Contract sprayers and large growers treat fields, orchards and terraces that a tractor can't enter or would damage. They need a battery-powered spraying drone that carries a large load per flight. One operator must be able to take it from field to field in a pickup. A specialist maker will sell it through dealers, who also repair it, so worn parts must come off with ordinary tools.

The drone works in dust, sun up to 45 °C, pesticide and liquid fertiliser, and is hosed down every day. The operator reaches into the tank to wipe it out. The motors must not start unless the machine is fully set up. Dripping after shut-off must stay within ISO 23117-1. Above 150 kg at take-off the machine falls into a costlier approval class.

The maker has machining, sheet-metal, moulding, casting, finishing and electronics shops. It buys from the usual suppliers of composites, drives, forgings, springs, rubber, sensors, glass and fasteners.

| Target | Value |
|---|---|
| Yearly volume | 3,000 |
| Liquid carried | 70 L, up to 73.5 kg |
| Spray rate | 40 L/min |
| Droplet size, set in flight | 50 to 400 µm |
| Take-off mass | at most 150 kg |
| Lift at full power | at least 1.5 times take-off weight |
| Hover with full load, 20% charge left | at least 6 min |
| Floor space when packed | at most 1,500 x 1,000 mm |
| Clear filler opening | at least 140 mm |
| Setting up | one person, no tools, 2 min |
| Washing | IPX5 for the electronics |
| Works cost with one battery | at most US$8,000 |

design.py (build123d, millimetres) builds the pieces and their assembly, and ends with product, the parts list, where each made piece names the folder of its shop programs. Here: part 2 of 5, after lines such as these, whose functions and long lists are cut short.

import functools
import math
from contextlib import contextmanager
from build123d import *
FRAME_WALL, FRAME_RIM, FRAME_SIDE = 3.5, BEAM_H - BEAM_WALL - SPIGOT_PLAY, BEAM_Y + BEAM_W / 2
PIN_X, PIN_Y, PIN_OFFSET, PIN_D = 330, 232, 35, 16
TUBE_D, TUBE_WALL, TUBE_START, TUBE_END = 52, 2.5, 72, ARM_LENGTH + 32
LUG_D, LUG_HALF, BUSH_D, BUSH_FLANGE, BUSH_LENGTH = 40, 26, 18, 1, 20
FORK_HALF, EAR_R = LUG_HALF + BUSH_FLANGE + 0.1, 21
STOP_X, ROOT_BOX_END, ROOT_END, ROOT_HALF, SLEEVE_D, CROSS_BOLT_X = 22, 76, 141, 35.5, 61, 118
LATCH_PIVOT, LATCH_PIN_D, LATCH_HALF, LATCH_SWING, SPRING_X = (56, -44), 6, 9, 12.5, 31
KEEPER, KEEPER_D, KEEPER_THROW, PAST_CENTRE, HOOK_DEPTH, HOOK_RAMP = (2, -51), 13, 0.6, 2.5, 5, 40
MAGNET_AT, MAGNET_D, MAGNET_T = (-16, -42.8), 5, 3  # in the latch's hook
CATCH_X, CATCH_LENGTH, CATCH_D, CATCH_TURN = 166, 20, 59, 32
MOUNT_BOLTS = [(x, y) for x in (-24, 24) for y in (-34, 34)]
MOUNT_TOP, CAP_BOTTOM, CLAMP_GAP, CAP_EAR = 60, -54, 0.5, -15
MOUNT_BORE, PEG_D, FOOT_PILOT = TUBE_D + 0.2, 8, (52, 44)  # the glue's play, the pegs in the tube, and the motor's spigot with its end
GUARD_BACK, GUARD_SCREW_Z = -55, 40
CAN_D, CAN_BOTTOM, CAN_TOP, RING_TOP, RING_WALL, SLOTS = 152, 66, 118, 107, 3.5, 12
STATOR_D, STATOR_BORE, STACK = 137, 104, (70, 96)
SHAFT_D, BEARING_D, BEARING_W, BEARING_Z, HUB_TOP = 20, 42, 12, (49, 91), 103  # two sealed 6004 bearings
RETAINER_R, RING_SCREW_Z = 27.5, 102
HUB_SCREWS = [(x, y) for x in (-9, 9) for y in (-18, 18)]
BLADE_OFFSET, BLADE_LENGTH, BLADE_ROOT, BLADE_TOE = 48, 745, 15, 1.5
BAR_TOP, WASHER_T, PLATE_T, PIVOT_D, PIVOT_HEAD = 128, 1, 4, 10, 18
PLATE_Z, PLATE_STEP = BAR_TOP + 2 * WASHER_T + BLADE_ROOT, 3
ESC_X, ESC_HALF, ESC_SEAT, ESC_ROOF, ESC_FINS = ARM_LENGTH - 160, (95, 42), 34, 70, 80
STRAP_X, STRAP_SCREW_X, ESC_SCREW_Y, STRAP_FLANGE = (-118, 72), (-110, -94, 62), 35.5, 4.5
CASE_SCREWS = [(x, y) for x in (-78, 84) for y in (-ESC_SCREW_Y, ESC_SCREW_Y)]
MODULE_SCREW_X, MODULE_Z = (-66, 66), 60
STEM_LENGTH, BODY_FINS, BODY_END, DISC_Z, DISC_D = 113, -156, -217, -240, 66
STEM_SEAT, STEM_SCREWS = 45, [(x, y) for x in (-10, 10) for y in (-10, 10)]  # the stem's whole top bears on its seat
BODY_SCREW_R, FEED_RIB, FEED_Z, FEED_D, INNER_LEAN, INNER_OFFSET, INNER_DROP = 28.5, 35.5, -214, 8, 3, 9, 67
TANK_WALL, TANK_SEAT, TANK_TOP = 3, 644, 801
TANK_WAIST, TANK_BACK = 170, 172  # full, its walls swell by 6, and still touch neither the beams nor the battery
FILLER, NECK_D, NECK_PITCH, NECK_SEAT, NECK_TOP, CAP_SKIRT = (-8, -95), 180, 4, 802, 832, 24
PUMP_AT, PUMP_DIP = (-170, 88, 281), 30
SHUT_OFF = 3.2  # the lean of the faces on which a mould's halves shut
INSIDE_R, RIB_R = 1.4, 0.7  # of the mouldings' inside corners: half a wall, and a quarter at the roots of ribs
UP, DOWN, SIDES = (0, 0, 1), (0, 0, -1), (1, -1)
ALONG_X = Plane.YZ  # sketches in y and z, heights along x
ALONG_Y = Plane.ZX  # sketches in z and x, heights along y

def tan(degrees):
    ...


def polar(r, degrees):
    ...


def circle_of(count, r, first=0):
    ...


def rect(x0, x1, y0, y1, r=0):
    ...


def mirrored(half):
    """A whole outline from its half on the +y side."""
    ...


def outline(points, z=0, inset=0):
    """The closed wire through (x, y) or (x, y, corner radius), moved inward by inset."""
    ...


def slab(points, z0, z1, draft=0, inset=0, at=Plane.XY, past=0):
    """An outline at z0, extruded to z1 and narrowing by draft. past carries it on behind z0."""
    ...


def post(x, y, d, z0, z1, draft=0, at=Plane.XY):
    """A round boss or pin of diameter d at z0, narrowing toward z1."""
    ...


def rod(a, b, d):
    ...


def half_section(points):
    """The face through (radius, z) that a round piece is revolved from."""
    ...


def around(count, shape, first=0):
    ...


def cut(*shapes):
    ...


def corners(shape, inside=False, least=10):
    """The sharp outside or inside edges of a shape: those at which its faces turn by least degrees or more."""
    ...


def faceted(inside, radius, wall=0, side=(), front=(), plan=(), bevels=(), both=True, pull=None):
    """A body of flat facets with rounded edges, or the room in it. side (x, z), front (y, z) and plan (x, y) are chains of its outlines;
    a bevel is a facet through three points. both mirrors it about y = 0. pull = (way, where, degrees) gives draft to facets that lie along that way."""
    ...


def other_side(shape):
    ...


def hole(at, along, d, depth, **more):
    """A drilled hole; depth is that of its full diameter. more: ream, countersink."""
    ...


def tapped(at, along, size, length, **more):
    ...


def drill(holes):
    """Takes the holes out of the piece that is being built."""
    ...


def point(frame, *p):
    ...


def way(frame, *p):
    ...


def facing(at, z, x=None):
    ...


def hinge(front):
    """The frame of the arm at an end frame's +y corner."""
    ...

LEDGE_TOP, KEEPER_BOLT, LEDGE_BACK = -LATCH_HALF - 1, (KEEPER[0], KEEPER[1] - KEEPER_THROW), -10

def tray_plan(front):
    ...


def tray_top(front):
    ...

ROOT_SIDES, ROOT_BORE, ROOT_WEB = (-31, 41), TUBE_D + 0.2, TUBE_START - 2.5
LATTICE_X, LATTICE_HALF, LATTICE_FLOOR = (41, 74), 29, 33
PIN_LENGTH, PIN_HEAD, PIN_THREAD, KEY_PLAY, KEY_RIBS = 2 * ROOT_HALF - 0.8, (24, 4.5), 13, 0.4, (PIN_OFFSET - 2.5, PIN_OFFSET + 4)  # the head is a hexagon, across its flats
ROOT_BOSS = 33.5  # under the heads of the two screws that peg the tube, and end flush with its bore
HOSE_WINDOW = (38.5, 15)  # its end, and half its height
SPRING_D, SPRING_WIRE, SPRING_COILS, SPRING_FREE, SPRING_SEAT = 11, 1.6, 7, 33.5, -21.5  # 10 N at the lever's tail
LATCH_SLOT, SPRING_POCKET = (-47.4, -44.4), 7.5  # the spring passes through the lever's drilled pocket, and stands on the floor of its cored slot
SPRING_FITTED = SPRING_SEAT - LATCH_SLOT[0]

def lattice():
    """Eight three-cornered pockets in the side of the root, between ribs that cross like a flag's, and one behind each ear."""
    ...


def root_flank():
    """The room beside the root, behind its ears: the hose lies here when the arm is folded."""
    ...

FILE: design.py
def arm_root_casting():
    (y0, y1), box, ear, r = ROOT_SIDES, ROOT_BOX_END, PIN_OFFSET, EAR_R
    with BuildPart() as root:
        add(slab(mirrored([(y0, ROOT_HALF, 12), (70, ROOT_HALF)]), box, -r - 1, 0.5, at=ALONG_X))
        add(slab([(box + 1, y0 - 1), (box + 1, ear + r + 0.9), (-r, ear + r, r - 0.6), (-r, ear - r, r - 0.6), (STOP_X, ear - r - 4, 5), (STOP_X, y0 - 1)], -40, 40), mode=Mode.INTERSECT)
        # two ribs on each ear: a flat of the pin's head lies against their ends, so that the pin turns with the arm
        add([slab(rect(y - 1.4, y + 1.4, s * 32, s * (ROOT_HALF + 3), 0.6), box, PIN_HEAD[0] / 2 + KEY_PLAY, 0.5, at=ALONG_X) for y in KEY_RIBS for s in SIDES])
        cut(root_flank())
        # the fork, cast with stock, and the ways for the leads and the hose
        cut(slab(rect(0, 60, -FORK_HALF + 0.25, FORK_HALF - 0.25), 5 - r, STOP_X, 0.5, at=ALONG_X, past=6), slab(rect(0, 60, -FORK_HALF - 1.4, FORK_HALF + 1.4), -r - 1, 5 - r, 20, at=ALONG_X))
        cut(slab(mirrored([(y0 + 4.5, 30, 8), (-2, 30, 4), (4.5, 26.5, 4), (LATTICE_FLOOR - 3.5, 26.5, 2)]), STOP_X, ROOT_WEB, 0.5, at=ALONG_X, past=0.01))
        cut(slab(rect(20, 60, -HOSE_WINDOW[1], HOSE_WINDOW[1], 5), STOP_X, HOSE_WINDOW[0], 2, at=ALONG_X, past=0.01))
        add([post(0, 0, SLEEVE_D, box, ROOT_END, 0.6, at=ALONG_X), slab(rect(-7, 7, -ROOT_BOSS - 0.4, ROOT_BOSS + 0.4, 2), box, CROSS_BOLT_X + 10, 0.6, at=ALONG_X)])
        for s in SIDES:
            with BuildPart(mode=Mode.PRIVATE) as cheek:
                add(slab(rect(-53, y0 + 2, s * (LATCH_HALF + 0.1), s * (LATCH_HALF + 5.5)), box, LATCH_PIVOT[0] - 8, 0.6, at=ALONG_X))
                add(slab([(box + 1, -20), (box + 1, -54), (LATCH_PIVOT[0] - 8, -52, 7), (LATCH_PIVOT[0] - 8, -20)], -20, 20), mode=Mode.INTERSECT)
            add(cheek.part)
        cut(post(0, 0, ROOT_BORE - 0.4, ROOT_END, TUBE_START, 0.5, at=ALONG_X))
        cut(post(0, 0, ROOT_BORE + 1.2, ROOT_END, ROOT_END - 2, 30, at=ALONG_X), post(0, 0, 46, TUBE_START + 1, ROOT_WEB - 1, 2, at=ALONG_X), *lattice())
        add(slab(rect(y0 + 2, SPRING_SEAT + 4, -4.4, 4.4, 2), ROOT_WEB, STOP_X + 1, 0.5, at=ALONG_X))
    return root.part


def arm_root_holes():
    return [hole((0, PIN_OFFSET, ROOT_HALF - 0.6), DOWN, PIN_D - 0.25, 2 * ROOT_HALF + 1, ream=PIN_D),
            hole((*LATCH_PIVOT, LATCH_HALF + 5.4), DOWN, LATCH_PIN_D - 0.2, 2 * LATCH_HALF + 13, ream=LATCH_PIN_D - 0.02),
            hole((SPRING_X, ROOT_SIDES[0] + 0.5, 0), (0, 1, 0), SPRING_D + 0.5, SPRING_SEAT - ROOT_SIDES[0] - 0.5),
            *(tapped((CROSS_BOLT_X, 0, s * ROOT_BOSS), (0, 0, -s), 5, 10) for s in SIDES)]


def make_arm_root():
    with BuildPart() as root:
        add(arm_root_casting())
        cut(slab(rect(-EAR_R - 1, STOP_X - 0.5, 0, 60), -FORK_HALF, FORK_HALF), post(0, 0, ROOT_BORE, ROOT_END, TUBE_START, at=ALONG_X))
        drill(arm_root_holes())
    return root.part


HINGE_PIN = [(PIN_D / 2 - 0.61, -PIN_LENGTH), (PIN_D / 2 - 0.01, -PIN_LENGTH + 1), (PIN_D / 2 - 0.01, 0)]


def hinge_pin_holes():
    return [tapped((0, 0, -PIN_LENGTH), UP, 8, PIN_THREAD)]


def make_hinge_pin():
    with BuildPart() as pin:
        revolve(half_section([(0, -PIN_LENGTH), *HINGE_PIN, (0, 0)]), Axis.Z)
        with BuildSketch():
            RegularPolygon(PIN_HEAD[0] / 2, 6, major_radius=False)
        extrude(amount=PIN_HEAD[1])
        drill(hinge_pin_holes())
    return pin.part


def make_hinge_bush():
    """Bought."""
    with BuildPart() as bush:
        r = PIN_D / 2 + 0.02
        revolve(half_section([(r, -BUSH_LENGTH), (BUSH_D / 2 - 0.3, -BUSH_LENGTH), (BUSH_D / 2, 0.8 - BUSH_LENGTH), (BUSH_D / 2, 0), (12, 0), (11.4, BUSH_FLANGE), (r + 0.5, BUSH_FLANGE), (r, 0)]), Axis.Z)
    return bush.part


def make_keeper():
    """An eccentric: it is turned until the hook goes over it with the arm on its stop, and then clamped."""
    with BuildPart() as keeper:
        with BuildSketch():
            Circle(KEEPER_D / 2)
        extrude(amount=-2 * LEDGE_TOP)
        drill(keeper_holes())
    return keeper.part


def keeper_holes():
    return [hole((0, -KEEPER_THROW, -2 * LEDGE_TOP), DOWN, 8.1, 1 - 2 * LEDGE_TOP)]


def latch_casting():
    """Drawn in the arm's frame. The nose rides up on the keeper as the arm opens, and the hook drops past centre, so that the rotor's pull draws it shut; a finger under the tail frees it."""
    (px, py), (kx, ky), r = LATCH_PIVOT, KEEPER, KEEPER_D / 2
    lean = math.degrees(math.atan2(py - ky, px - kx)) + PAST_CENTRE
    on_face = lambda down, back=0: tuple(point(Pos(kx, ky) * Rot(0, 0, lean), -r - 0.02 - back, -down, 0))[:2]
    throat = (r + (r + 0.02) * math.sin(math.radians(lean))) / math.cos(math.radians(lean))
    (x, y), nose, tail = on_face(HOOK_DEPTH, 3), -41, CATCH_X + CATCH_LENGTH + 46
    shape = [(x - (nose - y) / tan(HOOK_RAMP), nose, 1), (-23.5, -38, 2), (-6, -35.5, 10), (11, -35.5, 4), (15, -38.25), (px, -38), (ROOT_END, -33, 20), (tail - 38, -31.5), (tail - 26, -31.5, 10), (tail, -36.3, 1), (tail - 2, -39.6, 1), (tail - 27, -37, 6),
             (CATCH_X + CATCH_LENGTH, -39.5, 20), (ROOT_END, -40, 20), (px + 8, py - 3, 10), (px - 10, py - 3.5, 6), (SPRING_X + 6, -51.5, 4), (SPRING_X - 6, -51.5, 4), (18, py - 2, 4), (9, ky + r, 6), (*on_face(-throat), 3), (*on_face(HOOK_DEPTH), 0.6), (x, y, 1)]
    with BuildPart() as lever:
        add([slab(shape, 0, LATCH_HALF - 0.1, 1), post(px, py, 13, 0, LATCH_HALF - 0.1, 1)])
        cut(post(px, py, LATCH_PIN_D - 1.2, 0, LATCH_HALF, -2), slab(rect(SPRING_X - 7, SPRING_X + 10, *LATCH_SLOT, 1.4), 0, LATCH_HALF, -2))
        cut(post(kx - 14.5, ky + 7.5, 4.5, 0, LATCH_HALF, -2), post(*MAGNET_AT, MAGNET_D + 0.1, LATCH_HALF - 0.1 - MAGNET_T, LATCH_HALF, -2))
        mirror(about=Plane.XY)
    return lever.part


def latch_holes():
    return [hole((*LATCH_PIVOT, LATCH_HALF - 0.1), DOWN, LATCH_PIN_D - 0.1, 2 * LATCH_HALF + 2, ream=LATCH_PIN_D + 0.06), hole((SPRING_X, -38, 0), (0, -1, 0), SPRING_D + 0.5, SPRING_POCKET)]


def make_arm_latch():
    with BuildPart() as lever:
        add(latch_casting())
        drill(latch_holes())
    return lever.part


def coil(d, wire, length):  # the coil is drawn as its envelope
    with BuildPart() as spring:
        with BuildSketch():
            Circle(d / 2)
            Circle(d / 2 - wire, mode=Mode.SUBTRACT)
        extrude(amount=length)
    return spring.part


def make_latch_spring():
    return coil(SPRING_D, SPRING_WIRE, SPRING_FITTED)


CATCH_FINGER, CATCH_GROOVE, CATCH_RING = (41.8, 45.3), (55.4, 2.8), (57, 4)  # the groove is for an O-ring 52 x 2, whose drag keeps the catch where it is set


def make_safety_catch():
    """A collar on the tube, with the lever on its -x side. Its finger turns over the lever; two posts meet the lever's sides and end the turn."""
    (inner, outer), length, side = CATCH_FINGER, CATCH_LENGTH, LATCH_HALF - 0.1
    with BuildPart() as catch:
        with BuildPart(mode=Mode.PRIVATE) as finger:
            revolve(half_section([(inner, 0), (outer, 0), (outer - 0.2, length), (inner + 0.2, length)]), Axis.Z)
            add(slab(rect(-50, -30, -side - 3.9, side + 1), 0, length, 0.6), mode=Mode.INTERSECT)
        add([post(0, 0, CATCH_D, 0, length, 0.6), finger.part, slab(rect(-42, -25, -side - 4, -side), 0, length, 0.6)])
        add(Rot(0, 0, -CATCH_TURN) * slab(rect(-38, -25, side, side + 4, 1), 0, length, 0.6))
        cut(post(0, 0, TUBE_D + 0.3, length, -1, -0.5), post(0, 0, CATCH_GROOVE[0], length - CATCH_GROOVE[1], length + 1, -0.5))
    return catch.part


def make_catch_ring():
    """One is glued to the tube on each side of the catch. Its rim has a land for the gate."""
    d, length = CATCH_RING
    with BuildPart() as ring:
        revolve(half_section([(TUBE_D / 2 + 0.12, 0), (d / 2, 0), (d / 2 - 0.03, 1.5), (d / 2 - 1, length), (TUBE_D / 2 + 0.06, length)]), Axis.Z)
    return ring.part


def o_ring(bore, cord):
    """Bought."""
    with BuildPart() as ring:
        Torus((bore + cord) / 2, cord / 2)
    return ring.part


def lock_sensor_frame(front):
    """On the inside of the tray's wall, under the magnet of the shut hook: z points off the wall, and x up."""
    a, b = (Vector(*corner[:2], tray_top(front)) for corner in tray_plan(front)[(4 if front else 6):][:2])
    out = (a - b).normalized().cross(Vector(UP))
    wall = Plane((a + b) / 2 - out * FRAME_WALL, x_dir=Vector(UP) + out * tan(1), z_dir=Vector(UP) * tan(1) - out)
    spot = wall.to_local_coords(point(hinge(front), *MAGNET_AT, LEDGE_TOP - 0.4))
    return Location(wall) * Pos(spot.X, spot.Y, 0.03)


def make_lock_sensor():
    """Bought: it sees the hook's magnet from 5 mm, and stands 1.5 under it; it loses it before the hook has lifted to the keeper's middle."""
    with BuildPart() as sensor:
        add(slab(rect(-14, 0, -4, 4, 1), 0, 5))
    return sensor.part


def make_lock_magnet():
    """Bought."""
    with BuildPart() as magnet:
        add(post(0, 0, MAGNET_D, 0, MAGNET_T))
    return magnet.part


def tube_room(d=TUBE_D):
    return post(0, 0, d, -130, 130, at=ALONG_X)


MOUNT_PLAN = rect(-32, 32, -42, 42, 8)


def tube_peg(way):
    """It stands in the tube's cross hole, and sets the motor's place and roll."""
    return post(0, 0, PEG_D + 0.1, way * (TUBE_D / 2 + 1), way * (TUBE_D / 2 - TUBE_WALL - 1), 1.5)


def motor_mount_casting():
    """Mount and cap are glued to the tube and close metal to metal, so that the bolts squeeze no carbon."""
    with BuildPart() as mount:
        add(slab(MOUNT_PLAN, 0, MOUNT_TOP, 0.7))
        with BuildPart(mode=Mode.PRIVATE) as pocket:
            add(post(0, 0, FOOT_PILOT[0] + 0.3, MOUNT_TOP, 19, 0.7))
            add([slab([(a * x, b * y, 2) for x, y in ((4.5, 30), (16.5, 25.5), (16.5, 38), (4.5, 38))], MOUNT_TOP, 26, 0.7, past=1) for a in SIDES for b in SIDES])
            add([slab([(a * x, b * y, 2) for x, y in ((28.3, 11), (28.3, 27), (19.5, 27), (19.5, 22.5))], MOUNT_TOP, 19, 0.7, past=1) for a in SIDES for b in SIDES])
            cut(tube_room(TUBE_D + 8))
        cut(pocket.part, tube_room(MOUNT_BORE), *(post(x, y, 8, MOUNT_TOP + 1, -1, 0.6) for x, y in MOUNT_BOLTS))
        cut(*(slab(rect(-17, 17, s * 30, s * 38.5, 2), -0.5, 20, 1) for s in SIDES))
        add(tube_peg(1))
    return mount.part


def motor_mount_holes():
    return [tapped((0, s * 41.5, GUARD_SCREW_Z), (0, -s, 0), 5, 17.5) for s in SIDES]


def make_motor_mount():
    with BuildPart() as mount:
        add(motor_mount_casting())
        drill(motor_mount_holes())
    return mount.part


def mount_cap_casting():
    with BuildPart() as cap:
        add(tube_room(TUBE_D + 8))
        add(slab(MOUNT_PLAN, 0, -40, 1), mode=Mode.INTERSECT)
        add(slab(MOUNT_PLAN, 0, -5, 1))
        add([post(x, y, 14.6, -4, CAP_EAR, 1.5) for x, y in MOUNT_BOLTS])
        add(post(0, 0, STEM_SEAT, CAP_BOTTOM, -10, -1))
        with BuildPart(mode=Mode.PRIVATE) as pocket:
            add(post(0, 0, STEM_SEAT - 5, CAP_BOTTOM, -15, 1))
            cut(tube_room(TUBE_D + 8), *around(4, slab(rect(math.hypot(*STEM_SCREWS[0]) - 5, 30, -5, 5, 4.9), CAP_BOTTOM, -14, -1), 45))
        cut(pocket.part)
        cut(tube_room(MOUNT_BORE), *(post(x, y, 6.6, 0, CAP_EAR - 1, -1) for x, y in MOUNT_BOLTS), *(post(x, y, 3.9, CAP_BOTTOM - 1, CAP_BOTTOM + 14, 1) for x, y in STEM_SCREWS))
        cut(*(post(x, y, 6, -20, -33, 2) for x, y in STEM_SCREWS))
        add(tube_peg(-1))
    return cap.part


def mount_cap_holes():
    return [tapped((x, y, CAP_BOTTOM), UP, 5, 13) for x, y in STEM_SCREWS]


def make_mount_cap():
    with BuildPart() as cap:
        add(mount_cap_casting())
        drill(mount_cap_holes())
    return cap.part


GUARD_SEAT, GUARD_BUSH = 54, 12.4


def limiter(d, length, flange):
    """Bought: it takes an M5 screw's force past foam or plastic."""
    with BuildPart() as bush:
        revolve(half_section([(2.65, -length), (d / 2, -length), (d / 2, 0), (flange / 2, 0), (flange / 2, 1), (2.65, 1)]), Axis.Z)
    return bush.part


def make_guard_bush():
    return limiter(8, GUARD_BUSH, 13)


def guard_wells():
    """On the +y side: the screw's well, and a drain dimple under it."""
    well = half_section([(0, 40), (4.05, 40), (4.3, GUARD_SEAT), (7, GUARD_SEAT), (8, 100), (8, 150), (0, 150)])
    return [Solid.revolve(well, 360, Axis.Z).moved(facing((0, 0, GUARD_SCREW_Z), (0, 1, 0))), post(-40, 14, 8, 52, 150, -1, at=ALONG_Y)]


def guard_pocket():
    """Its upper and lower edges have a chamfer that widens toward the back, where the core shuts on the cavity."""
    wide, narrow = 42.7, STEM_SEAT / 2 + 1
    room = [(wide, 60), (wide, -19, 4), (narrow, -33, 2), (narrow, -55)]
    mouths = [[(wide - 10, 47), (wide + 10, 67)], [(narrow - 8, -43.5), (narrow + 10, -61.5)]]
    parts = [slab(half + [(-p[0], *p[1:]) for p in reversed(half)], 33, GUARD_BACK - 1, -draft, at=ALONG_X) for half, draft in ((room, 0.8), *((mouth, SHUT_OFF) for mouth in mouths))]
    return parts[0].fuse(*parts[1:])


GUARD_BEVELS = [((75, 40, 59), (100, 33, 25), (30, 76, 59)), ((101, 31, 24), (98, 29, -12), (38, 91, 14)), ((98, 29, -12), (64, 30, -53), (38, 89, 0))]


def guard_outside():
    front = [(0, 58), (73, 58), (90, 26), (90, 2), (47, -52.5), (0, -52.5)]
    side = [(74, 59), (101, 24), (98, -12), (63, -53)]
    return faceted((0, 0, 0), 5, side=side, front=front, plan=[(GUARD_BACK - 20, 0), (GUARD_BACK - 20, 10)], bevels=GUARD_BEVELS, pull=((1, 0, 0), 20, 1))


def guard_dimples():
    """The marks that the mould's steam vents leave on the +y half of the front, in staggered rows."""
    outside, balls = guard_outside(), []
    for row, z in enumerate(range(-44, 50, 15)):
        for y in range(8 + 8 * (row % 2), 84, 16):
            hits = outside.find_intersection_points(Axis((150, y, z), (-1, 0, 0)))
            clear = (y > 42 or z < 20) and math.hypot(y, z - 4) > 15 and (y > 16 or z > -40)
            if hits and clear and hits[0][1].X > 0.5:
                balls.append(Pos(hits[0][0] + hits[0][1] * 4.5) * Solid.make_sphere(5))
    return balls


def make_motor_guard():
    with BuildPart() as guard:
        add(guard_outside())
        split(bisect_by=Plane.YZ.offset(GUARD_BACK))
        brow = Plane((87.5, 0, 41.5), x_dir=(0, 1, 0), z_dir=(35, 0, 27))
        cut(brow * Solid.make_loft([outline([(-27, -14, 2), (27, -14, 2), (35, 26), (-35, 26)], -3), outline([(-31, -19, 2), (31, -19, 2), (39, 26), (-39, 26)], 1)], ruled=True))
        cut(Solid.revolve(half_section([(8, 97.5), (9.5, 97.5), (10.5, 103), (7, 103)]), 360, Axis.Z).moved(facing((0, 0, 4), (1, 0, 0))))
        cut(guard_pocket(), slab(rect(-11, 11, -70, -47.5, 2), 20, 100, -1, at=ALONG_X))
        hollows = guard_wells() + guard_dimples()
        cut(*hollows, *map(other_side, hollows))
    return guard.part


FOOT_D, FOOT_T, FOOT_RING, FOOT_STOCK = 140, 3.5, 97, 0.4
FOOT_FLAT = 69  # where the gate is cut off
RETAINER_SCREWS, PRELOAD_T = circle_of(3, RETAINER_R), 1
BEARING_FLOOR, BEARING_SEAT = BEARING_Z[0] - PRELOAD_T, BEARING_D + 0.03  # the lower ring slides in this play, and the upper one is set in it with retaining compound


def motor_foot_casting():
    base, r, seat = MOUNT_TOP + FOOT_T, STATOR_BORE / 2, STATOR_BORE / 2 + FOOT_STOCK
    pilot, end = FOOT_PILOT[0] / 2, FOOT_PILOT[1]
    with BuildPart() as foot:
        revolve(half_section([(17, end), (pilot - 1, end), (pilot - 0.2, end + 1), (pilot, MOUNT_TOP), (FOOT_D / 2, MOUNT_TOP), (FOOT_D / 2 - 0.2, base), (r + 2.2, base), (r + 2, STACK[0] + FOOT_STOCK), (seat + 0.3, STACK[0] + FOOT_STOCK), (seat, FOOT_RING), (r - 3, FOOT_RING),
                              (r - 3.6, base), (25.7, base), (25, HUB_TOP), (BEARING_D / 2 - 0.3, HUB_TOP), (BEARING_D / 2 - 0.8, BEARING_FLOOR + FOOT_STOCK), (17.2, BEARING_FLOOR + FOOT_STOCK)]), Axis.Z)
        add(around(6, slab(rect(23.5, r - 2, -1.8, 1.8), base - 1, FOOT_RING - 4, 1)))
        add([post(x, y, 13, base - 1, MOUNT_TOP + 20, 1.5) for x, y in MOUNT_BOLTS] + [post(x, y, 8.4, base - 1, HUB_TOP, 1) for x, y in RETAINER_SCREWS])
        toward_bolts = [Plane(Rot(0, 0, math.degrees(math.atan2(y, x)))) for x, y in MOUNT_BOLTS]
        add([slab(rect(42, r - 2, -4.5, 4.5), base - 1, MOUNT_TOP + 20, 1.5, at=ray) for ray in toward_bolts])
        cut(*(post(x, y, 4.6, MOUNT_TOP + 21, MOUNT_TOP - 1, 1) for x, y in MOUNT_BOLTS))
        cut(*(slab(rect(48.4, 51.4, -5, 5, 1.2), MOUNT_TOP, MOUNT_TOP + 8, 2, at=ray, past=1) for ray in toward_bolts))
        cut(*around(8, slab([(56, -15, 3), (64, -17, 3), (66.5, 0, 20), (64, 17, 3), (56, 15, 3), (56.5, 0, 20)], base + 1, MOUNT_TOP - 1, 2)))
        cut(slab(rect(FOOT_FLAT, FOOT_D, -20, 20), MOUNT_TOP, base + 1, -1, past=1))
    return foot.part


def motor_foot_holes():
    return [tapped((x, y, MOUNT_TOP), UP, 6, 22) for x, y in MOUNT_BOLTS] + [tapped((x, y, HUB_TOP), DOWN, 3, 8) for x, y in RETAINER_SCREWS]


def make_motor_foot():
    with BuildPart() as foot:
        add(motor_foot_casting())
        r, bore = STATOR_BORE / 2 - 0.02, BEARING_SEAT / 2
        revolve(half_section([(0, BEARING_FLOOR), (bore, BEARING_FLOOR), (bore, HUB_TOP - 0.5), (bore + 1.5, HUB_TOP + 1), (0, HUB_TOP + 1)]), Axis.Z, mode=Mode.SUBTRACT)
        revolve(half_section([(r, STACK[0]), (60, STACK[0]), (60, FOOT_RING + 1), (r - 1.5, FOOT_RING + 1), (r, FOOT_RING - 0.5)]), Axis.Z, mode=Mode.SUBTRACT)
        drill(motor_foot_holes())
    return foot.part


def make_stator():
    """Bought: 36 wound teeth on a laminated yoke."""
    r = STATOR_BORE / 2
    with BuildPart() as stator:
        with BuildSketch(Plane.XY.offset(STACK[0])):
            Circle(STATOR_D / 2)
            Circle(r, mode=Mode.SUBTRACT)
            with PolarLocations(STATOR_D / 2, 36, start_angle=5):
                Rectangle(24, 1.6, mode=Mode.SUBTRACT)
        extrude(amount=STACK[1] - STACK[0])
        add(post(0, 0, STATOR_BORE + 1.2, STACK[0], STACK[0] + 1, 45), mode=Mode.SUBTRACT)
        add(around(36, slab(rect(r + 4.5, STATOR_D / 2 - 3, -3.8, 3.8), STACK[0] - 4, STACK[1] + 4)))
    return stator.part

def make_magnet_ring():
    """Bought: 42 magnets in a thin carrier."""
    r = CAN_D / 2 - RING_WALL - 0.03
    with BuildPart() as magnets:
        with BuildSketch(Plane.XY.offset(STACK[0] - 1)):
            Circle(r)
            Circle(STATOR_D / 2 + 0.7, mode=Mode.SUBTRACT)
            with PolarLocations(STATOR_D / 2, 42):
                Rectangle(6.5, 1.5, mode=Mode.SUBTRACT)
        extrude(amount=STACK[1] - STACK[0] + 2)
    return magnets.part


def radial(r, z):
    """The twelve places round the can, each with its outward way."""
    return [(Vector(*polar(r, a), z), Vector(*polar(1, a), 0)) for a in range(0, 360, 360 // SLOTS)]


RING_BREAK = 0.4  # on both outer edges


def rotor_ring_holes():
    return [hole(at, -out, 2.7, RING_WALL + 1) for at, out in radial(CAN_D / 2, RING_SCREW_Z)]


def make_rotor_ring():
    with BuildPart() as ring:
        with BuildSketch(Plane.XY.offset(CAN_BOTTOM)):
            Circle(CAN_D / 2)
            Circle(CAN_D / 2 - RING_WALL, mode=Mode.SUBTRACT)
        extrude(amount=RING_TOP - CAN_BOTTOM)
        chamfer(ring.edges().group_by(Axis.Z)[-1].sort_by(SortBy.RADIUS)[0], 0.5)
        chamfer(ring.edges().filter_by(GeomType.CIRCLE).group_by(SortBy.RADIUS)[-1], RING_BREAK)
        drill(rotor_ring_holes())
    return ring.part


BELL_UNDER, BELL_LUG, LUG_R = CAN_TOP - 4, RING_SCREW_Z - 4, CAN_D / 2 - RING_WALL - 0.05


def bell_casting():
    r = CAN_D / 2
    with BuildPart() as bell:
        revolve(half_section([(9.35, CAN_TOP - 1), (10.7, CAN_TOP), (r, CAN_TOP), (r - 0.2, RING_TOP), (LUG_R + 0.5, RING_TOP), (LUG_R + 0.3, BELL_LUG), (67, BELL_LUG), (66.6, BELL_UNDER), (15.2, BELL_UNDER), (15, 107), (13.1, 105), (13, HUB_TOP - 0.4), (9.7, HUB_TOP - 0.4)]), Axis.Z)
        cut(*around(SLOTS, slab([(-13.5, BELL_LUG - 1), (13.5, BELL_LUG - 1), (13, BELL_UNDER - 0.01, 2.5), (-13, BELL_UNDER - 0.01, 2.5)], 60, 80, at=ALONG_X), 180 / SLOTS))
        add(around(6, slab(rect(14, 68, -1.5, 1.5), BELL_UNDER + 1, BELL_UNDER - 4, 2)))
        add([post(x, y, 11, BELL_UNDER + 1, 108.5, 2) for x, y in HUB_SCREWS])
    return bell.part


def bell_holes():
    return [tapped((x, y, CAN_TOP), DOWN, 5, 11.5) for x, y in HUB_SCREWS] + [tapped(at, -out, 2.5, 7) for at, out in radial(LUG_R, RING_SCREW_Z)]


def make_motor_bell():
    with BuildPart() as bell:
        add(bell_casting())
        revolve(half_section([(0, HUB_TOP - 1), (14, HUB_TOP - 1), (14, HUB_TOP), (SHAFT_D / 2 - 0.015, HUB_TOP), (SHAFT_D / 2 - 0.015, CAN_TOP + 1), (0, CAN_TOP + 1)]), Axis.Z, mode=Mode.SUBTRACT)
        revolve(half_section([(LUG_R, BELL_LUG - 1), (80, BELL_LUG - 1), (80, RING_TOP), (LUG_R, RING_TOP)]), Axis.Z, mode=Mode.SUBTRACT)
        drill(bell_holes())
    return bell.part


SHAFT_END, SHAFT_TAP, SHAFT_THREAD, SHAFT_HEAD = BEARING_Z[0] + 0.5, 12, 21, 25  # the seats are k5; the shaft ends short, so that its screw clamps the inner rings and their spacer
MOTOR_SHAFT = [(SHAFT_D / 2 - 0.6, SHAFT_END), (SHAFT_D / 2 + 0.003, SHAFT_END + 1), (SHAFT_D / 2 + 0.003, CAN_TOP), (SHAFT_HEAD / 2, CAN_TOP), (SHAFT_HEAD / 2, CAN_TOP + 3)]


def make_motor_shaft():
    with BuildPart() as shaft:
        revolve(half_section([(0, SHAFT_END), *MOTOR_SHAFT, (0, CAN_TOP + 3)]), Axis.Z)
        drill([tapped((0, 0, SHAFT_END), UP, SHAFT_TAP, SHAFT_THREAD)])
    return shaft.part


SPACER = (25, 21, BEARING_Z[1] - BEARING_Z[0] - BEARING_W)  # between the inner rings


def make_bearing_spacer():
    with BuildPart() as spacer:
        with BuildSketch():
            Circle(SPACER[0] / 2)
            Circle(SPACER[1] / 2, mode=Mode.SUBTRACT)
        extrude(amount=SPACER[2])
    return spacer.part


RETAINER = (66, 36, 2)


def make_bearing_retainer():
    with BuildPart() as retainer:
        with BuildSketch():
            Circle(RETAINER[0] / 2)
            Circle(RETAINER[1] / 2, mode=Mode.SUBTRACT)
            with Locations(*RETAINER_SCREWS):
                Circle(1.7, mode=Mode.SUBTRACT)
        extrude(amount=RETAINER[2])
    return retainer.part


HUB_HALF = (19, BLADE_OFFSET + 19)
HUB_PLAN = rect(-HUB_HALF[0], HUB_HALF[0], -HUB_HALF[1], HUB_HALF[1], HUB_HALF[0])


BAR_T, PILOT_D = BAR_TOP - CAN_TOP, SHAFT_HEAD + 0.1


def hub_bar_holes():
    return [hole((0, 0, CAN_TOP), UP, PILOT_D - 0.35, BAR_T + 1, ream=PILOT_D), *(hole((x, y, CAN_TOP), UP, 5.3, BAR_T + 1) for x, y in HUB_SCREWS),
            *(hole((0, s * BLADE_OFFSET, CAN_TOP), UP, PIVOT_D - 0.2, BAR_T + 1, ream=PIVOT_D, countersink=PIVOT_HEAD + 0.4) for s in SIDES)]


def make_hub_bar():
    with BuildPart() as bar:
        add(slab(HUB_PLAN, CAN_TOP, BAR_TOP))
        drill(hub_bar_holes())
    return bar.part


def make_hub_block():
    """It spaces bar and plate, and stops the blades."""
    top = PLATE_Z + PLATE_STEP
    with BuildPart() as block:
        add(slab(rect(-16.5, 16.5, -25.5, 25.5, 7), BAR_TOP, top, 2))
        cut(slab(rect(-12.5, 12.5, -11.5, 11.5, 3), top, BAR_TOP - 1, 2, past=1), slab(rect(-3.2, 3.2, -22, 22, 2), top, BAR_TOP - 1, 2, past=1))
        cut(*(post(x, y, 6.2, top + 1, BAR_TOP - 1, 1) for x, y in HUB_SCREWS))
        cut(*(slab(rect(a * 15.2, a * 20, b * 5.5, b * 10.5, 1), BAR_TOP, top + 1, -2, past=1) for a in SIDES for b in SIDES))
    return block.part


PLATE_HOLES = [(x, y, 5.5) for x, y in HUB_SCREWS] + [(0, s * BLADE_OFFSET, PIVOT_D + 0.1) for s in SIDES] + [(0, 0, 14)]


def plate_section(below, above):
    """As (y, z), between two heights over the plate's underside, which steps up over the block."""
    start, slope, end = 27, 15, HUB_HALF[1] + 15

    def face(t):
        shift = t * tan(slope / 2)
        half = [(start + shift, PLATE_STEP + t, 12 + t), (start + PLATE_STEP / tan(slope) + shift, t, 16 - t), (end, t)] if 0 <= t <= PLATE_T else [(end, t)]
        return [(-y, *rest) for y, *rest in reversed(half)] + half

    return face(below) + face(above)[::-1]


def make_hub_plate():
    with BuildPart() as plate:
        add(slab(plate_section(0, PLATE_T), -HUB_HALF[0], HUB_HALF[0], at=ALONG_X))
        add(slab(HUB_PLAN, 0, PLATE_T + PLATE_STEP, inset=1), mode=Mode.INTERSECT)
        cut(*(post(x, y, d, 0, PLATE_T + PLATE_STEP) for x, y, d in PLATE_HOLES))
    return plate.part


BLADE_WASHER = (35, PIVOT_D + 0.2)


def make_blade_washer():
    with BuildPart() as washer:
        with BuildSketch():
            Circle(BLADE_WASHER[0] / 2)
            Circle(BLADE_WASHER[1] / 2, mode=Mode.SUBTRACT)
        extrude(amount=WASHER_T)
    return washer.part


# The blade bolt is drawn from its head's face. Its shoulder ends in the plate, so that the nut and its spring washer set the blade's drag.
PIVOT_SEAT = CAN_TOP + 0.2
PIVOT_SHOULDER, PIVOT_LENGTH, PIVOT_TIP = PLATE_Z + PLATE_T - 0.6 - PIVOT_SEAT, 44, (5, 4)  # a spanner holds the hexagon at its tip, above the nut
PIVOT_R = PIVOT_D / 2 - 0.015


def blade_bolt_profile(shoulder, shank, tip=()):
    return [(0, 0), (PIVOT_HEAD / 2, 0), (shoulder, PIVOT_HEAD / 2 - shoulder), (shoulder, PIVOT_SHOULDER - 0.3), (shoulder - 0.3, PIVOT_SHOULDER), (shank, PIVOT_SHOULDER), (shank, PIVOT_LENGTH), *(tip or [(0, PIVOT_LENGTH)])]


def make_blade_bolt():
    with BuildPart() as bolt:
        revolve(half_section(blade_bolt_profile(PIVOT_R, 4)), Axis.Z)
        with BuildSketch(Plane.XY.offset(PIVOT_LENGTH)):
            RegularPolygon(PIVOT_TIP[0] / 2, 6, major_radius=False)
        extrude(amount=PIVOT_TIP[1])
    return bolt.part


# x from the pivot, leading and trailing edge across, thickness, pitch in degrees, height of the middle. A rotor gives 620 N for 40 N m at 2150 rpm, and hovers at 1600.
BLADE_ROWS = [(10, 14, -14, 12, 0, 0), (30, 17, -19, 12.5, 2, 0), (62, 26, -38, 12, 13, 0.5), (105, 36, -58, 11, 19, 1), (160, 40, -66, 10, 20, 2), (250, 40, -63, 8.5, 17.5, 4), (360, 37, -56, 7, 14.5, 6.5),
              (480, 32, -47, 5.5, 12, 8), (590, 26, -39, 4.5, 10.5, 8), (675, 18, -31, 3.5, 9.5, 7), (722, 8, -27, 2.6, 9, 4.5), (BLADE_LENGTH, -7, -25, 1.6, 9, 2)]


def blade(hand):
    """Bought: carbon skins on a foam core, with a bushed root. hand 1 turns anticlockwise seen from above."""
    sections = []
    for x, lead, trail, thick, pitch, z in BLADE_ROWS:
        shape, chord, camber = [], lead - trail, min(pitch, 8) * 0.004
        for k in range(14):
            along, up = polar(1, 360 * k / 14)
            y, h = along * chord / 2, up * thick / 2 * (1 + 0.45 * along) * 0.93 + camber * chord * (0.6 - along * along)
            shape.append((x, hand * ((lead + trail) / 2 + y), z + h + y * tan(pitch)))
        sections.append(Wire([Edge.make_spline(shape, periodic=True, parameters=list(range(15)))]))
    with BuildPart() as part:
        add([Solid.make_loft(sections), post(0, 0, 38, -BLADE_ROOT / 2, BLADE_ROOT / 2)])
        cut(post(0, 0, PIVOT_D + 0.02, -10, 10))
    return part.part


def make_anticlockwise_blade():
    return blade(1)


def make_clockwise_blade():
    return blade(-1)


# Speed controller
ESC_PLATE = 3
STRAP_SCREWS = [(x, s * ESC_SCREW_Y) for x in STRAP_SCREW_X for s in SIDES]


def saddle_casting():
    (hx, hy), under = ESC_HALF, ESC_SEAT - ESC_PLATE
    with BuildPart() as saddle:
        add(slab(rect(STRAP_X[0] - 1, hx, -hy, hy, 6), ESC_SEAT, under, 2))
        add(slab(rect(*STRAP_X, -31, 31, 3), under + 1, CLAMP_GAP, 1))
        cut(*(slab(rect(x0, x1, -27.5, 27.5, 2), under, -1, -1) for x0, x1 in ((STRAP_X[0] + 6, -88), (-84, 22), (26, STRAP_X[1] - 6))))
        add([slab([(x - 4.6, y * 0.8), (x + 4.6, y * 0.8), (x + 4.6, y * 1.13, 4.5), (x - 4.6, y * 1.13, 4.5)], under + 1, CLAMP_GAP, 1) for x, y in STRAP_SCREWS])
        with BuildPart(mode=Mode.PRIVATE) as rib:
            add(slab(rect(-1.6, 1.6, 29, 41), under + 1, 4, 1))
            split(bisect_by=Plane((0, 41, under - 6), z_dir=(0, 21, -9)), keep=Keep.BOTTOM)
        add([Pos(x, 0, 0) * Rot(0, 0, turn) * rib.part for x in range(-68, 50, 22) for turn in (0, 180)])
        cut(tube_room(), slab(rect(-62, 16, -17, 17, 6), under - 0.5, ESC_SEAT + 1, -2), slab(rect(74, 90, -28, 28, 4), under - 0.5, ESC_SEAT + 1, -2))
        cut(*(post(x, y, 4.5, under - 0.5, ESC_SEAT + 1, -1) for x, y in CASE_SCREWS))
    return saddle.part


def saddle_holes():
    return [tapped((x, y, CLAMP_GAP), UP, 4, 12) for x, y in STRAP_SCREWS]


def make_controller_saddle():
    with BuildPart() as saddle:
        add(saddle_casting())
        drill(saddle_holes())
    return saddle.part


LAMP_X = -85


def controller_case_casting():
    hx, hy = ESC_HALF
    body, label = rect(-hx, hx, -hy + 3, hy - 3, 7), rect(-38, -3, -hy, hy, 4)
    with BuildPart() as case:
        add([slab(body, ESC_SEAT, ESC_ROOF, 1), slab(label, ESC_SEAT, ESC_FINS, 1)])
        with BuildPart(mode=Mode.PRIVATE) as fins:
            add([slab(rect(x - 1.5, x + 1.5, -hy, hy), ESC_SEAT, ESC_FINS, 0.7) for x in (*range(-73, -40, 7), *range(3, 88, 7))])
            add(slab([(-50, 30), (50, 30), (50, 64), (34, 82), (-34, 82), (-50, 64)], -100, 100, at=ALONG_X), mode=Mode.INTERSECT)
        add(fins.part)
        cut(slab(body, ESC_SEAT, ESC_ROOF - 2.5, 1, inset=2.5, past=1), slab(label, ESC_SEAT, ESC_FINS - 2.5, 1, inset=2.5, past=1))
        add([slab(rect(x - 4, x + 4, y * 0.87, y * 1.07, 2), ESC_SEAT, ESC_ROOF - 1, -0.6) for x, y in CASE_SCREWS])
        add([post(x, 0, 9, MODULE_Z, ESC_ROOF - 1, -2) for x in MODULE_SCREW_X])
    return case.part


def controller_case_holes():
    return [tapped((x, y, ESC_SEAT), UP, 4, 10) for x, y in CASE_SCREWS] + [tapped((x, 0, MODULE_Z), UP, 3, 5.5) for x in MODULE_SCREW_X] + [hole((LAMP_X, 0, ESC_ROOF), DOWN, 4, 4)]


def make_controller_case():
    with BuildPart() as case:
        add(controller_case_casting())
        drill(controller_case_holes())
    return case.part


CONTROLLER_PLUG, POTTING_Z = (-14, 6, 18, 42), 53  # the plug's ends, half its width and its back


def make_controller_module():
    """Bought: the board with its transistors on a heat spreader, and its capacitors, all potted; it has a sealed socket for the arm's leads, and three for the motor's."""
    with BuildPart() as module:
        add([slab(rect(-72, 76, -29, 29, 3), MODULE_Z - 2, MODULE_Z), slab(rect(-60, 60, -29, 29, 3), POTTING_Z, ESC_ROOF - 2.5), slab(rect(-34, -7, -29, 29, 3), MODULE_Z, MODULE_Z + 16)])
        cut(*(post(x, 0, 3.4, MODULE_Z - 3, MODULE_Z) for x in MODULE_SCREW_X))
    return module.part


def make_controller_plug():
    """Bought: the keyed end of the arm's leads."""
    x0, x1, y, back = CONTROLLER_PLUG
    with BuildPart() as plug:
        add(slab(rect(x0, x1, -y, y, 4), back, POTTING_Z))
    return plug.part


def make_position_lamp():
    """Bought."""
    with BuildPart() as lamp:
        add(slab(rect(-8, 8, -24, 24, 5), 0, 9, 6))
        fillet(lamp.edges().group_by(Axis.Z)[-1], 1.5)
    return lamp.part


def make_controller_strap():
    with BuildPart() as strap:
        add(tube_room(TUBE_D + 6))
        add(slab(rect(*STRAP_X, -40, 40), -CLAMP_GAP, -35, 1.5), mode=Mode.INTERSECT)
        plan = [(STRAP_X[0], 41, 4), (-87, 41, 4), (-78, 31, 4), (46, 31, 4), (55, 41, 4), (STRAP_X[1], 41, 4)]
        add(slab(mirrored(plan), -CLAMP_GAP, -STRAP_FLANGE, 1.5))
        windows = [mirrored([(-103, 19, 3), (-52, 19, 3), (-30, 0, 3)]), mirrored([(20, 0, 3), (40, 19, 3), (58, 19, 3)]), rect(-22, 12, 8, 12, 1.5), rect(-22, 12, -12, -8, 1.5)]
        cut(tube_room(), *(slab(w, -10, -35, -2) for w in windows), *(post(x, y, 4.5, 0, -6, -1) for x, y in STRAP_SCREWS))
    return strap.part


# Atomizers. The side box and the feed point to +x.
BODY_SCREWS = circle_of(4, BODY_SCREW_R, 45)
STEM_FLANGE, STEM_BOX, VALVE_Z, DRIVER_Z, LEAD_Z = 4, (54, 14, -34), -78, -70, -100
STEM_ROOF, STEM_BUSH_D, FEED_FACE = 5, 7, FEED_RIB - 0.5
SPINDLE_SCREWS, SPINDLE_Z = [(0, -15), (0, 15)], BODY_END + 10


def stem_core(past=0):
    """The room in the stem and its side box, and the slot that the driver's lead is laid into from below."""
    bottom, (x, y, top) = -STEM_LENGTH, STEM_BOX
    slot = slab(mirrored([(z, 3.2 + (LEAD_Z + 3.2 - z) * tan(SHUT_OFF), r) for z, r in ((bottom - past, 0), (LEAD_Z + 3.2, 3.1))]), x - 4, x + 1 + past, at=Plane((0, 0, 0), x_dir=UP, z_dir=(1, 0, 0)))
    with BuildPart(mode=Mode.PRIVATE) as room:
        add([post(0, 0, 43, bottom, -STEM_ROOF, 0.8), slab(rect(10, x, -y, y, 4), bottom, top - 2.5, 0.8, inset=2.5), slab(rect(12, x - 9.5, 5.2 - y, y - 5.2, 2), top - 3, top + 1.5, 1)])
        fillet(corners(room.part).filter_by_position(Axis.Z, bottom + 1, 0), INSIDE_R)
    return [room.part, slot]


def stem_moulding():
    bottom, (x, y, top) = -STEM_LENGTH, STEM_BOX
    with BuildPart() as stem:
        add([post(0, 0, 48, bottom, 0, 0.8), post(0, 0, 68, bottom, bottom + STEM_FLANGE, 2), slab(rect(10, x, -y, y, 4), bottom, top, 0.8)])
        fillet(corners(stem.part, inside=True, least=30), INSIDE_R)
        add(slab(rect(10, x - 7, 2 - y, y - 2, 3), top - 1, top + 4, 1))
        with BuildPart(mode=Mode.PRIVATE) as gusset:
            add(slab(rect(22, 33, -1.4, 1.4), bottom + 1, bottom + 30, 0.8))
            split(bisect_by=Plane((33, 0, bottom + 14), z_dir=(16, 0, 10.5)), keep=Keep.BOTTOM)
        add([Rot(0, 0, a + b) * gusset.part for a in (45, 135, 225, 315) for b in (-17, 17) if 30 < a + b < 330])
        fillet(corners(stem.part, inside=True, least=30), RIB_R)
        cut(*stem_core())
        cut(*(post(*at, 3.4, bottom - 1, bottom + STEM_FLANGE + 0.1, -1) for at in BODY_SCREWS))
    return stem.part


def make_stem_bush():
    return limiter(STEM_BUSH_D, STEM_ROOF, 10)


def driver_screws():
    """On the two flanks of the side box."""
    return [facing((42, s * (STEM_BOX[1] - (z + STEM_LENGTH) * tan(0.8)), z), (0, s, tan(0.8))) for s in SIDES for z in (DRIVER_Z + 6, DRIVER_Z + 24)]


def stem_holes():
    return [hole((STEM_BOX[0] - 0.3, 0, VALVE_Z), (-1, 0, 0), 6.5, 4), *(hole(at.position, way(at, *DOWN), 2.9, 3) for at in driver_screws()),
            *(hole((*at, 0), DOWN, STEM_BUSH_D - 0.15, STEM_ROOF + 1) for at in STEM_SCREWS)]


def make_atomizer_stem():
    with BuildPart() as stem:
        add(stem_moulding())
        drill(stem_holes())
    return stem.part


def feed_core():
    return post(0, FEED_Z, 5.2, 15, 70, -1, at=ALONG_X)


def atomizer_body_casting():
    top, floor = -STEM_LENGTH, SPINDLE_Z
    with BuildPart() as body:
        revolve(half_section([(29, top), (32, top), (32.6, BODY_FINS), (31.5, BODY_FINS), (30.7, BODY_END), (28, BODY_END), (27.8, floor - 4), (22.2, floor - 4), (22, DISC_Z + 11), (19.5, DISC_Z + 11),
                              (19.2, floor - 4), (4.6, floor - 4), (4.7, floor), (27.8, floor)]), Axis.Z)
        add([Rot(0, 0, a) * slab(rect(30, 34.5, -1.4, 1.4), BODY_FINS, BODY_END, 0.6) for a in range(20, 350, 10)])
        add([post(x, y, 6.6, top, floor - 1, -0.5) & post(0, 0, 61, top, floor - 2) for x, y in BODY_SCREWS])
        add([slab(mirrored([(28.7, 7.5), (FEED_RIB, 7.5, 2)]), BODY_FINS, BODY_END - 4.5, 0.6), slab(rect(6.5, 33, -6.5, 6.5, 3), floor - 0.5, BODY_END - 4.5, 1.5)])
        cut(feed_core(), *around(4, slab(rect(30.8, 36, -6.5, 6.5, 1), top, top - 28, 1, past=1)))
    return body.part


def atomizer_body_holes():
    return [tapped((x, y, -STEM_LENGTH), DOWN, 3, 9) for x, y in BODY_SCREWS] + [hole((x, y, SPINDLE_Z - 4), UP, 3.4, 5) for x, y in SPINDLE_SCREWS] + \
        [hole((FEED_FACE, 0, FEED_Z), (-1, 0, 0), 6.5, 23.5), hole((FEED_FACE, 0, FEED_Z), (-1, 0, 0), 9, 12, tap=10, pitch=1, tap_depth=9.5), hole((15, 0, BODY_END - 4.5), UP, 6, 6.8)]


def make_atomizer_body():
    with BuildPart() as body:
        add(atomizer_body_casting())
        drill(atomizer_body_holes())
    return body.part


SPINDLE_LENGTH, DISC_HUB = 72, DISC_Z + 12
SHAFT_SHORT = 0.5  # the shafts end inside disc and impeller, so that a wide washer clamps each hub against its shoulder


def make_atomizer_motor():
    """Bought: the case, with its winding and two stainless bearings."""
    with BuildPart() as motor:
        revolve(half_section([(4.05, 0), (22, 0), (22, SPINDLE_LENGTH, 2), (0, SPINDLE_LENGTH), (0, 62), (11.5, 62), (11.5, 9), (4.05, 9)]), Axis.Z)
        cut(*(post(x, y, 3, 0, 7) for x, y in SPINDLE_SCREWS))
    return motor.part


def flat_shaft(d, z0, z1, play=0):
    """A shaft's end with one flat, or the hole for it."""
    return post(0, 0, d + 2 * play, z0, z1) & slab(rect(-9, d / 2 - 0.7 + play, -9, 9), z0, z1)


def make_atomizer_rotor():
    """Bought: the same motor's rotor and shaft."""
    hub, end = DISC_HUB - SPINDLE_Z, DISC_Z + 4 - SPINDLE_Z
    with BuildPart() as rotor:
        add([post(0, 0, 22, 9.05, 61.95), post(0, 0, 8, hub, 10), flat_shaft(6.5, hub, end + SHAFT_SHORT)])
        cut(post(0, 0, 3, end, end + 9))
    return rotor.part


def make_spray_disc():
    """Liquid falls on the inner vanes and is thrown through the ring of teeth, over a smooth rim."""
    r, floor = DISC_D / 2, DISC_Z + 5
    with BuildPart() as disc:
        revolve(half_section([(5.2, DISC_Z), (7.4, DISC_Z), (7.5, floor - 2.2), (r - 2.2, floor - 2.2), (r - 2.1, DISC_Z), (r, DISC_Z), (r - 0.1, floor, 1), (7.4, floor), (7.3, DISC_Z + 6), (6, DISC_Z + 7), (5.8, DISC_HUB),
                              (0, DISC_HUB), (0, DISC_Z + 4), (5, DISC_Z + 4)]), Axis.Z)
        add(around(24, slab(rect(13, 22, -0.6, 0.6), floor - 0.5, floor + 3, 1)) + around(40, slab(rect(24.5, 28, -1, 1), floor - 0.5, floor + 4, 1)))
        cut(flat_shaft(6.5, DISC_Z, DISC_HUB + 1, 0.03))
    return disc.part


ELBOW_OUTLET, ELBOW_MOUTH, ELBOW_SOCKET = Pos(0, 0, 10) * Rot(0, -64, 0), 20, 11


def make_feed_elbow():
    """Bought."""
    outlet = Plane(ELBOW_OUTLET)
    with BuildPart() as elbow:
        add([post(0, 0, 10, -8, 0), post(0, 0, 13, 0, 17), post(0, 0, 12, 0, ELBOW_MOUTH, at=outlet)])
        cut(post(0, 0, 6, -8, 12), post(0, 0, 6, 0, ELBOW_MOUTH, at=outlet), post(0, 0, FEED_D, ELBOW_MOUTH, ELBOW_MOUTH - ELBOW_SOCKET, at=outlet))
    return elbow.part


def make_atomizer_driver():
    """Bought: a potted board in the top of the stem's side box."""
    box = rect(10, STEM_BOX[0], -STEM_BOX[1], STEM_BOX[1], 4)
    with BuildPart() as driver:
        add(slab(box, -STEM_LENGTH, STEM_BOX[2] - 2.5, 0.8, inset=2.55))
        fillet(driver.edges().group_by(Axis.Z)[-1], INSIDE_R)
        add(slab(rect(26, 60, -20, 20), DRIVER_Z, 0), mode=Mode.INTERSECT)
        cut(*(post(0, 0, 2.5, 0, -9, at=Plane(at)) for at in driver_screws()))
    return driver.part


def make_spray_valve():
    """Bought: a solenoid valve with a stud, an inlet low on its side and a tee on top for two atomizers."""
    with BuildPart() as valve:
        add([post(0, 0, 6, -10, 0), slab(rect(-16, 14, -13, 13, 5), 0, 26), rod((0, 0, 14), (-30, 0, 14), 15), post(0, 0, 17, 26, 70), post(0, 0, 21, 32, 38), post(0, 0, 21, 52, 58)])
        add([post(0, 0, 14, 70, 86), rod((-14, 0, 78), (16, 0, 78), 14)])
        cut(rod((6, 0, 78), (16, 0, 78), FEED_D))
    return valve.part


BRANCH_LENGTH = 22


def make_branch_valve():
    """Bought: the outer atomizer's check valve. It plugs into the tee, and has the bore and the spring of the inner one's, so that the two share the flow."""
    with BuildPart() as valve:
        revolve(half_section([(2.4, -10), (FEED_D / 2, -10), (FEED_D / 2, 0), (6, 0), (6, BRANCH_LENGTH), (FEED_D / 2, BRANCH_LENGTH), (FEED_D / 2, BRANCH_LENGTH - 9), (2.4, BRANCH_LENGTH - 9)]), Axis.Z)
    return valve.part


def make_inline_plug():
    """Bought: a sealed, keyed plug and socket with a locking collar."""
    with BuildPart() as plug:
        revolve(half_section([(2.6, -22), (5, -22), (7, -13), (9.5, -13), (9.5, 13), (7, 13), (5, 22), (2.6, 22)]), Axis.Z)
    return plug.part


DRIP_HALF, DRIP_THREAD, DRIP_BARB, HOSE_NUT, FEED_TUBE = 19, (14, 8), 8, 17, 38


def make_drip_stop():
    """Bought: a check valve, with a barb and a thread for the hose's nut at each end."""
    (d, length), z = DRIP_THREAD, DRIP_HALF
    half = [(2.4, z + length + DRIP_BARB), (2.8, z + length + DRIP_BARB), (3.02, z + length + DRIP_BARB - 2), (3.02, z + length), (d / 2, z + length), (d / 2, z), (8, z), (11, z - 4)]
    with BuildPart() as valve:
        revolve(half_section(mirrored(half)), Axis.Z)
        add(post(0, 0, 17, 7, 16, at=ALONG_X))
    return valve.part


def make_hose_nut():
    """Bought."""
    d, length = DRIP_THREAD
    with BuildPart() as nut:
        revolve(half_section([(d / 2, 0), (9.5, 0), (9.5, 13), (6, HOSE_NUT), (FEED_D / 2, HOSE_NUT), (FEED_D / 2, length + 1), (d / 2, length + 1)]), Axis.Z)
        cut(*around(8, post(10, 0, 2.5, 0, 14)))
    return nut.part


def make_feed_tube():
    """Bought."""
    with BuildPart() as tube:
        with BuildSketch():
            Circle(FEED_D / 2)
            Circle(3, mode=Mode.SUBTRACT)
        extrude(amount=FEED_TUBE)
    return tube.part


HANGER_T, HANGER_HALF, HANGER_OUT = 8, 22, 36
HANGER_HOLE_X, HANGER_HOLE_Z = (STRAP_SCREW_X[1] - STRAP_SCREW_X[0]) / 2, INNER_DROP - ESC_SCREW_Y
HANGER_TAP_Y = -STRAP_FLANGE - INNER_OFFSET
HANGER_SECTION = [(-HANGER_OUT, 0), (HANGER_T, 0), (HANGER_T, HANGER_HOLE_Z + 5.8), (0, HANGER_HOLE_Z + 5.8), (0, HANGER_T), (-HANGER_OUT, HANGER_T)]


def hanger_holes():
    return [tapped((x, HANGER_TAP_Y + y, 0), UP, 5, HANGER_T + 2) for x, y in STEM_SCREWS] + [hole((s * HANGER_HOLE_X, HANGER_T, HANGER_HOLE_Z), (0, -1, 0), 5.3, HANGER_T + 1) for s in SIDES]


def make_atomizer_hanger():
    """The upright leg's inner face is y = 0, and the stem hangs under z = 0."""
    with BuildPart() as hanger:
        add(slab(HANGER_SECTION, -HANGER_HALF, HANGER_HALF, at=ALONG_X))
        drill(hanger_holes())
    return hanger.part


# Tank, drawn where it stands
TANK_PARTING = TANK_SEAT + 12


def blended(radius, first, *more):
    """Bodies added one after another, with a blend in each new crease."""
    with BuildPart() as body:
        add(first)
        for part in more:
            add(part)
            if radius:
                fillet(body.edges(Select.NEW), radius)
    return body.part


@functools.cache
def tank_body(wall):
    """The tank's outside, or with wall the room in it: 73 litres, so that 70 stand 25 below its roof."""
    seat, top = TANK_SEAT, TANK_TOP
    above, below = (UP, TANK_PARTING, 2), (DOWN, -TANK_PARTING, 1)
    brow = faceted((-150, 0, 700), 12, wall, side=[(-287, seat), (-48, seat), (-60, 728), (-135, top), (-224, top), (-283, 771), (-287, seat)], front=[(210, seat), (206, 760), (167, top)], plan=[(-287, 168), (-248, 210)], pull=above)
    middle = faceted((0, 0, 700), 12, wall, side=[(-200, seat), (TANK_BACK + 2, seat), (TANK_BACK - 1, top - 3), (-200, top - 3), (-200, seat)], front=[(205, seat), (201, 758), (159, top - 3)])
    wing = faceted((180, 180, 700), 12, wall, side=[(64, seat), (274, seat), (270, 752), (197, top), (116, top), (64, seat)], front=[(145, seat), (149, top), (175, top), (209, 761), (212, seat)], both=False)
    neck = faceted((0, 0, 600), 12, wall, side=[(-283, 700), (TANK_BACK - 2, 700), (TANK_BACK - 5, 524), (126, 474), (-236, 474), (-279, 514), (-283, 700)], front=[(TANK_WAIST + 2, 700), (TANK_WAIST - 1, 514), (147, 474)],
                   plan=[(-282, 151), (-262, 171)], pull=below)
    lobe = faceted((-100, 100, 450), 14, wall, side=[(-275, 570), (157, 570), (156, 498), (92, 412), (-2, 324), (-100, 286), (-236, 321), (-271, 360), (-275, 570)],
                   front=[(42, 570), (55, 290), (137, 290), (159, 336), (163, 570)], plan=[(-277, 124), (-226, 165)], both=False, pull=below)
    keel = faceted((-100, 0, 450), 12, wall, side=[(-266, 560), (164, 560), (162, 384), (114, 326), (16, 294), (-101, 289), (-222, 324), (-259, 366), (-266, 560)], front=[(123, 560), (119, 335), (94, 286)])
    panel = faceted((-80, 140, 450), 9, wall, side=[(-153, 550), (70, 550), (68, 518), (-70, 369), (-148, 365), (-153, 550)], front=[(110, 550), (114, 365)], both=False,
                    bevels=[((0, 166, 550), (0, 162.5, 365), (10, 162.5, 365))])
    (x, y, z), (dx, dz) = PUMP_AT, polar(1, 90 + PUMP_DIP)
    sump = faceted((-130, y, 310), 8, wall, side=[(x + 70 * dx, z + 70 * dz), (0, 370), (-15, 318), (-135, z - 27), (x - 31 * dx, z - 31 * dz), (x + 70 * dx, z + 70 * dz)], front=[(y - 32, 345), (y - 27, 250)], both=False,
                   bevels=[((0, y + 62, 345), (0, y + 30, 250), (10, y + 30, 250))])
    r = NECK_D / 2 + 8 - wall
    seat = Pos(*FILLER) * Solid.revolve(half_section([(0, 740), (r + 1, 740), (r, NECK_SEAT - wall, 8 - wall), (0, NECK_SEAT - wall)]), 360, Axis.Z)
    blend = wall + 1
    half = blended(blend, lobe, panel, sump)
    return blended(blend, blended(blend, middle, brow, [wing, other_side(wing)], seat), blended(blend, keel, [half, other_side(half)], neck))


def pump_frame(side):
    """z points out of the sump, and x as nearly up as it can."""
    x, y, z = PUMP_AT
    dx, dz = polar(1, 180 + PUMP_DIP)
    return facing((x, side * y, z), (dx, 0, dz), (dz, 0, -dx))


OUTLET_D, NECK_BORE = 25, NECK_D - 13


def tank_holes():
    return [hole(pump_frame(s).position, way(pump_frame(s), *DOWN), OUTLET_D, TANK_WALL + 1) for s in SIDES]


def make_tank():
    with BuildPart() as tank:
        add(tank_body(0))
        cut(tank_body(TANK_WALL))
        cut(post(*FILLER, NECK_BORE, NECK_SEAT - TANK_WALL - 1, NECK_SEAT))
        drill(tank_holes())
    return tank.part


RING_HEIGHT, RING_THREAD, RING_LEDGE = NECK_TOP - NECK_SEAT, 16, 3


def filler_ring_moulding():
    r, bore = NECK_D / 2, NECK_BORE / 2
    with BuildPart() as ring:
        revolve(half_section([(bore - 0.2, -TANK_WALL), (bore - 0.1, 0), (r + 0.55, 0), (r + 0.15, RING_HEIGHT), (bore + 0.9, RING_HEIGHT), (bore + 0.55, RING_LEDGE), (bore - 2.4, RING_LEDGE), (bore - 2.5, -TANK_WALL)]), Axis.Z)
    return ring.part


def make_filler_ring():
    """Spin-welded onto the tank. The thread is M180 x 4."""
    with BuildPart() as ring:
        add(filler_ring_moulding())
        revolve(half_section(rect(NECK_D / 2, NECK_D, 5, RING_HEIGHT)), Axis.Z, mode=Mode.SUBTRACT)
    return ring.part


GASKET_T, GASKET_GAP = 2, 1.6  # flat rubber is squeezed by a fifth
CAP_FOAM, CAP_GAP, GASKET = 4, 2.8, (NECK_D + 1.4, NECK_D - 18)  # the cap's sponge ring is squeezed by 110 N


def make_filler_gasket():
    """It is wider than the cap's thread, and stays in the relief behind it."""
    with BuildPart() as gasket:
        with BuildSketch():
            Circle(GASKET[0] / 2)
            Circle(GASKET[1] / 2, mode=Mode.SUBTRACT)
        extrude(amount=CAP_FOAM)
    return gasket.part


CAP_RELIEF, CAP_MOUTH, VENT_Z, VENT_HOLES = (NECK_D + 1.6, -0.4, -6), -14, (27.5, 30), circle_of(6, 6.5, 30)
VENT_BORE = 1.6  # of the duckbill
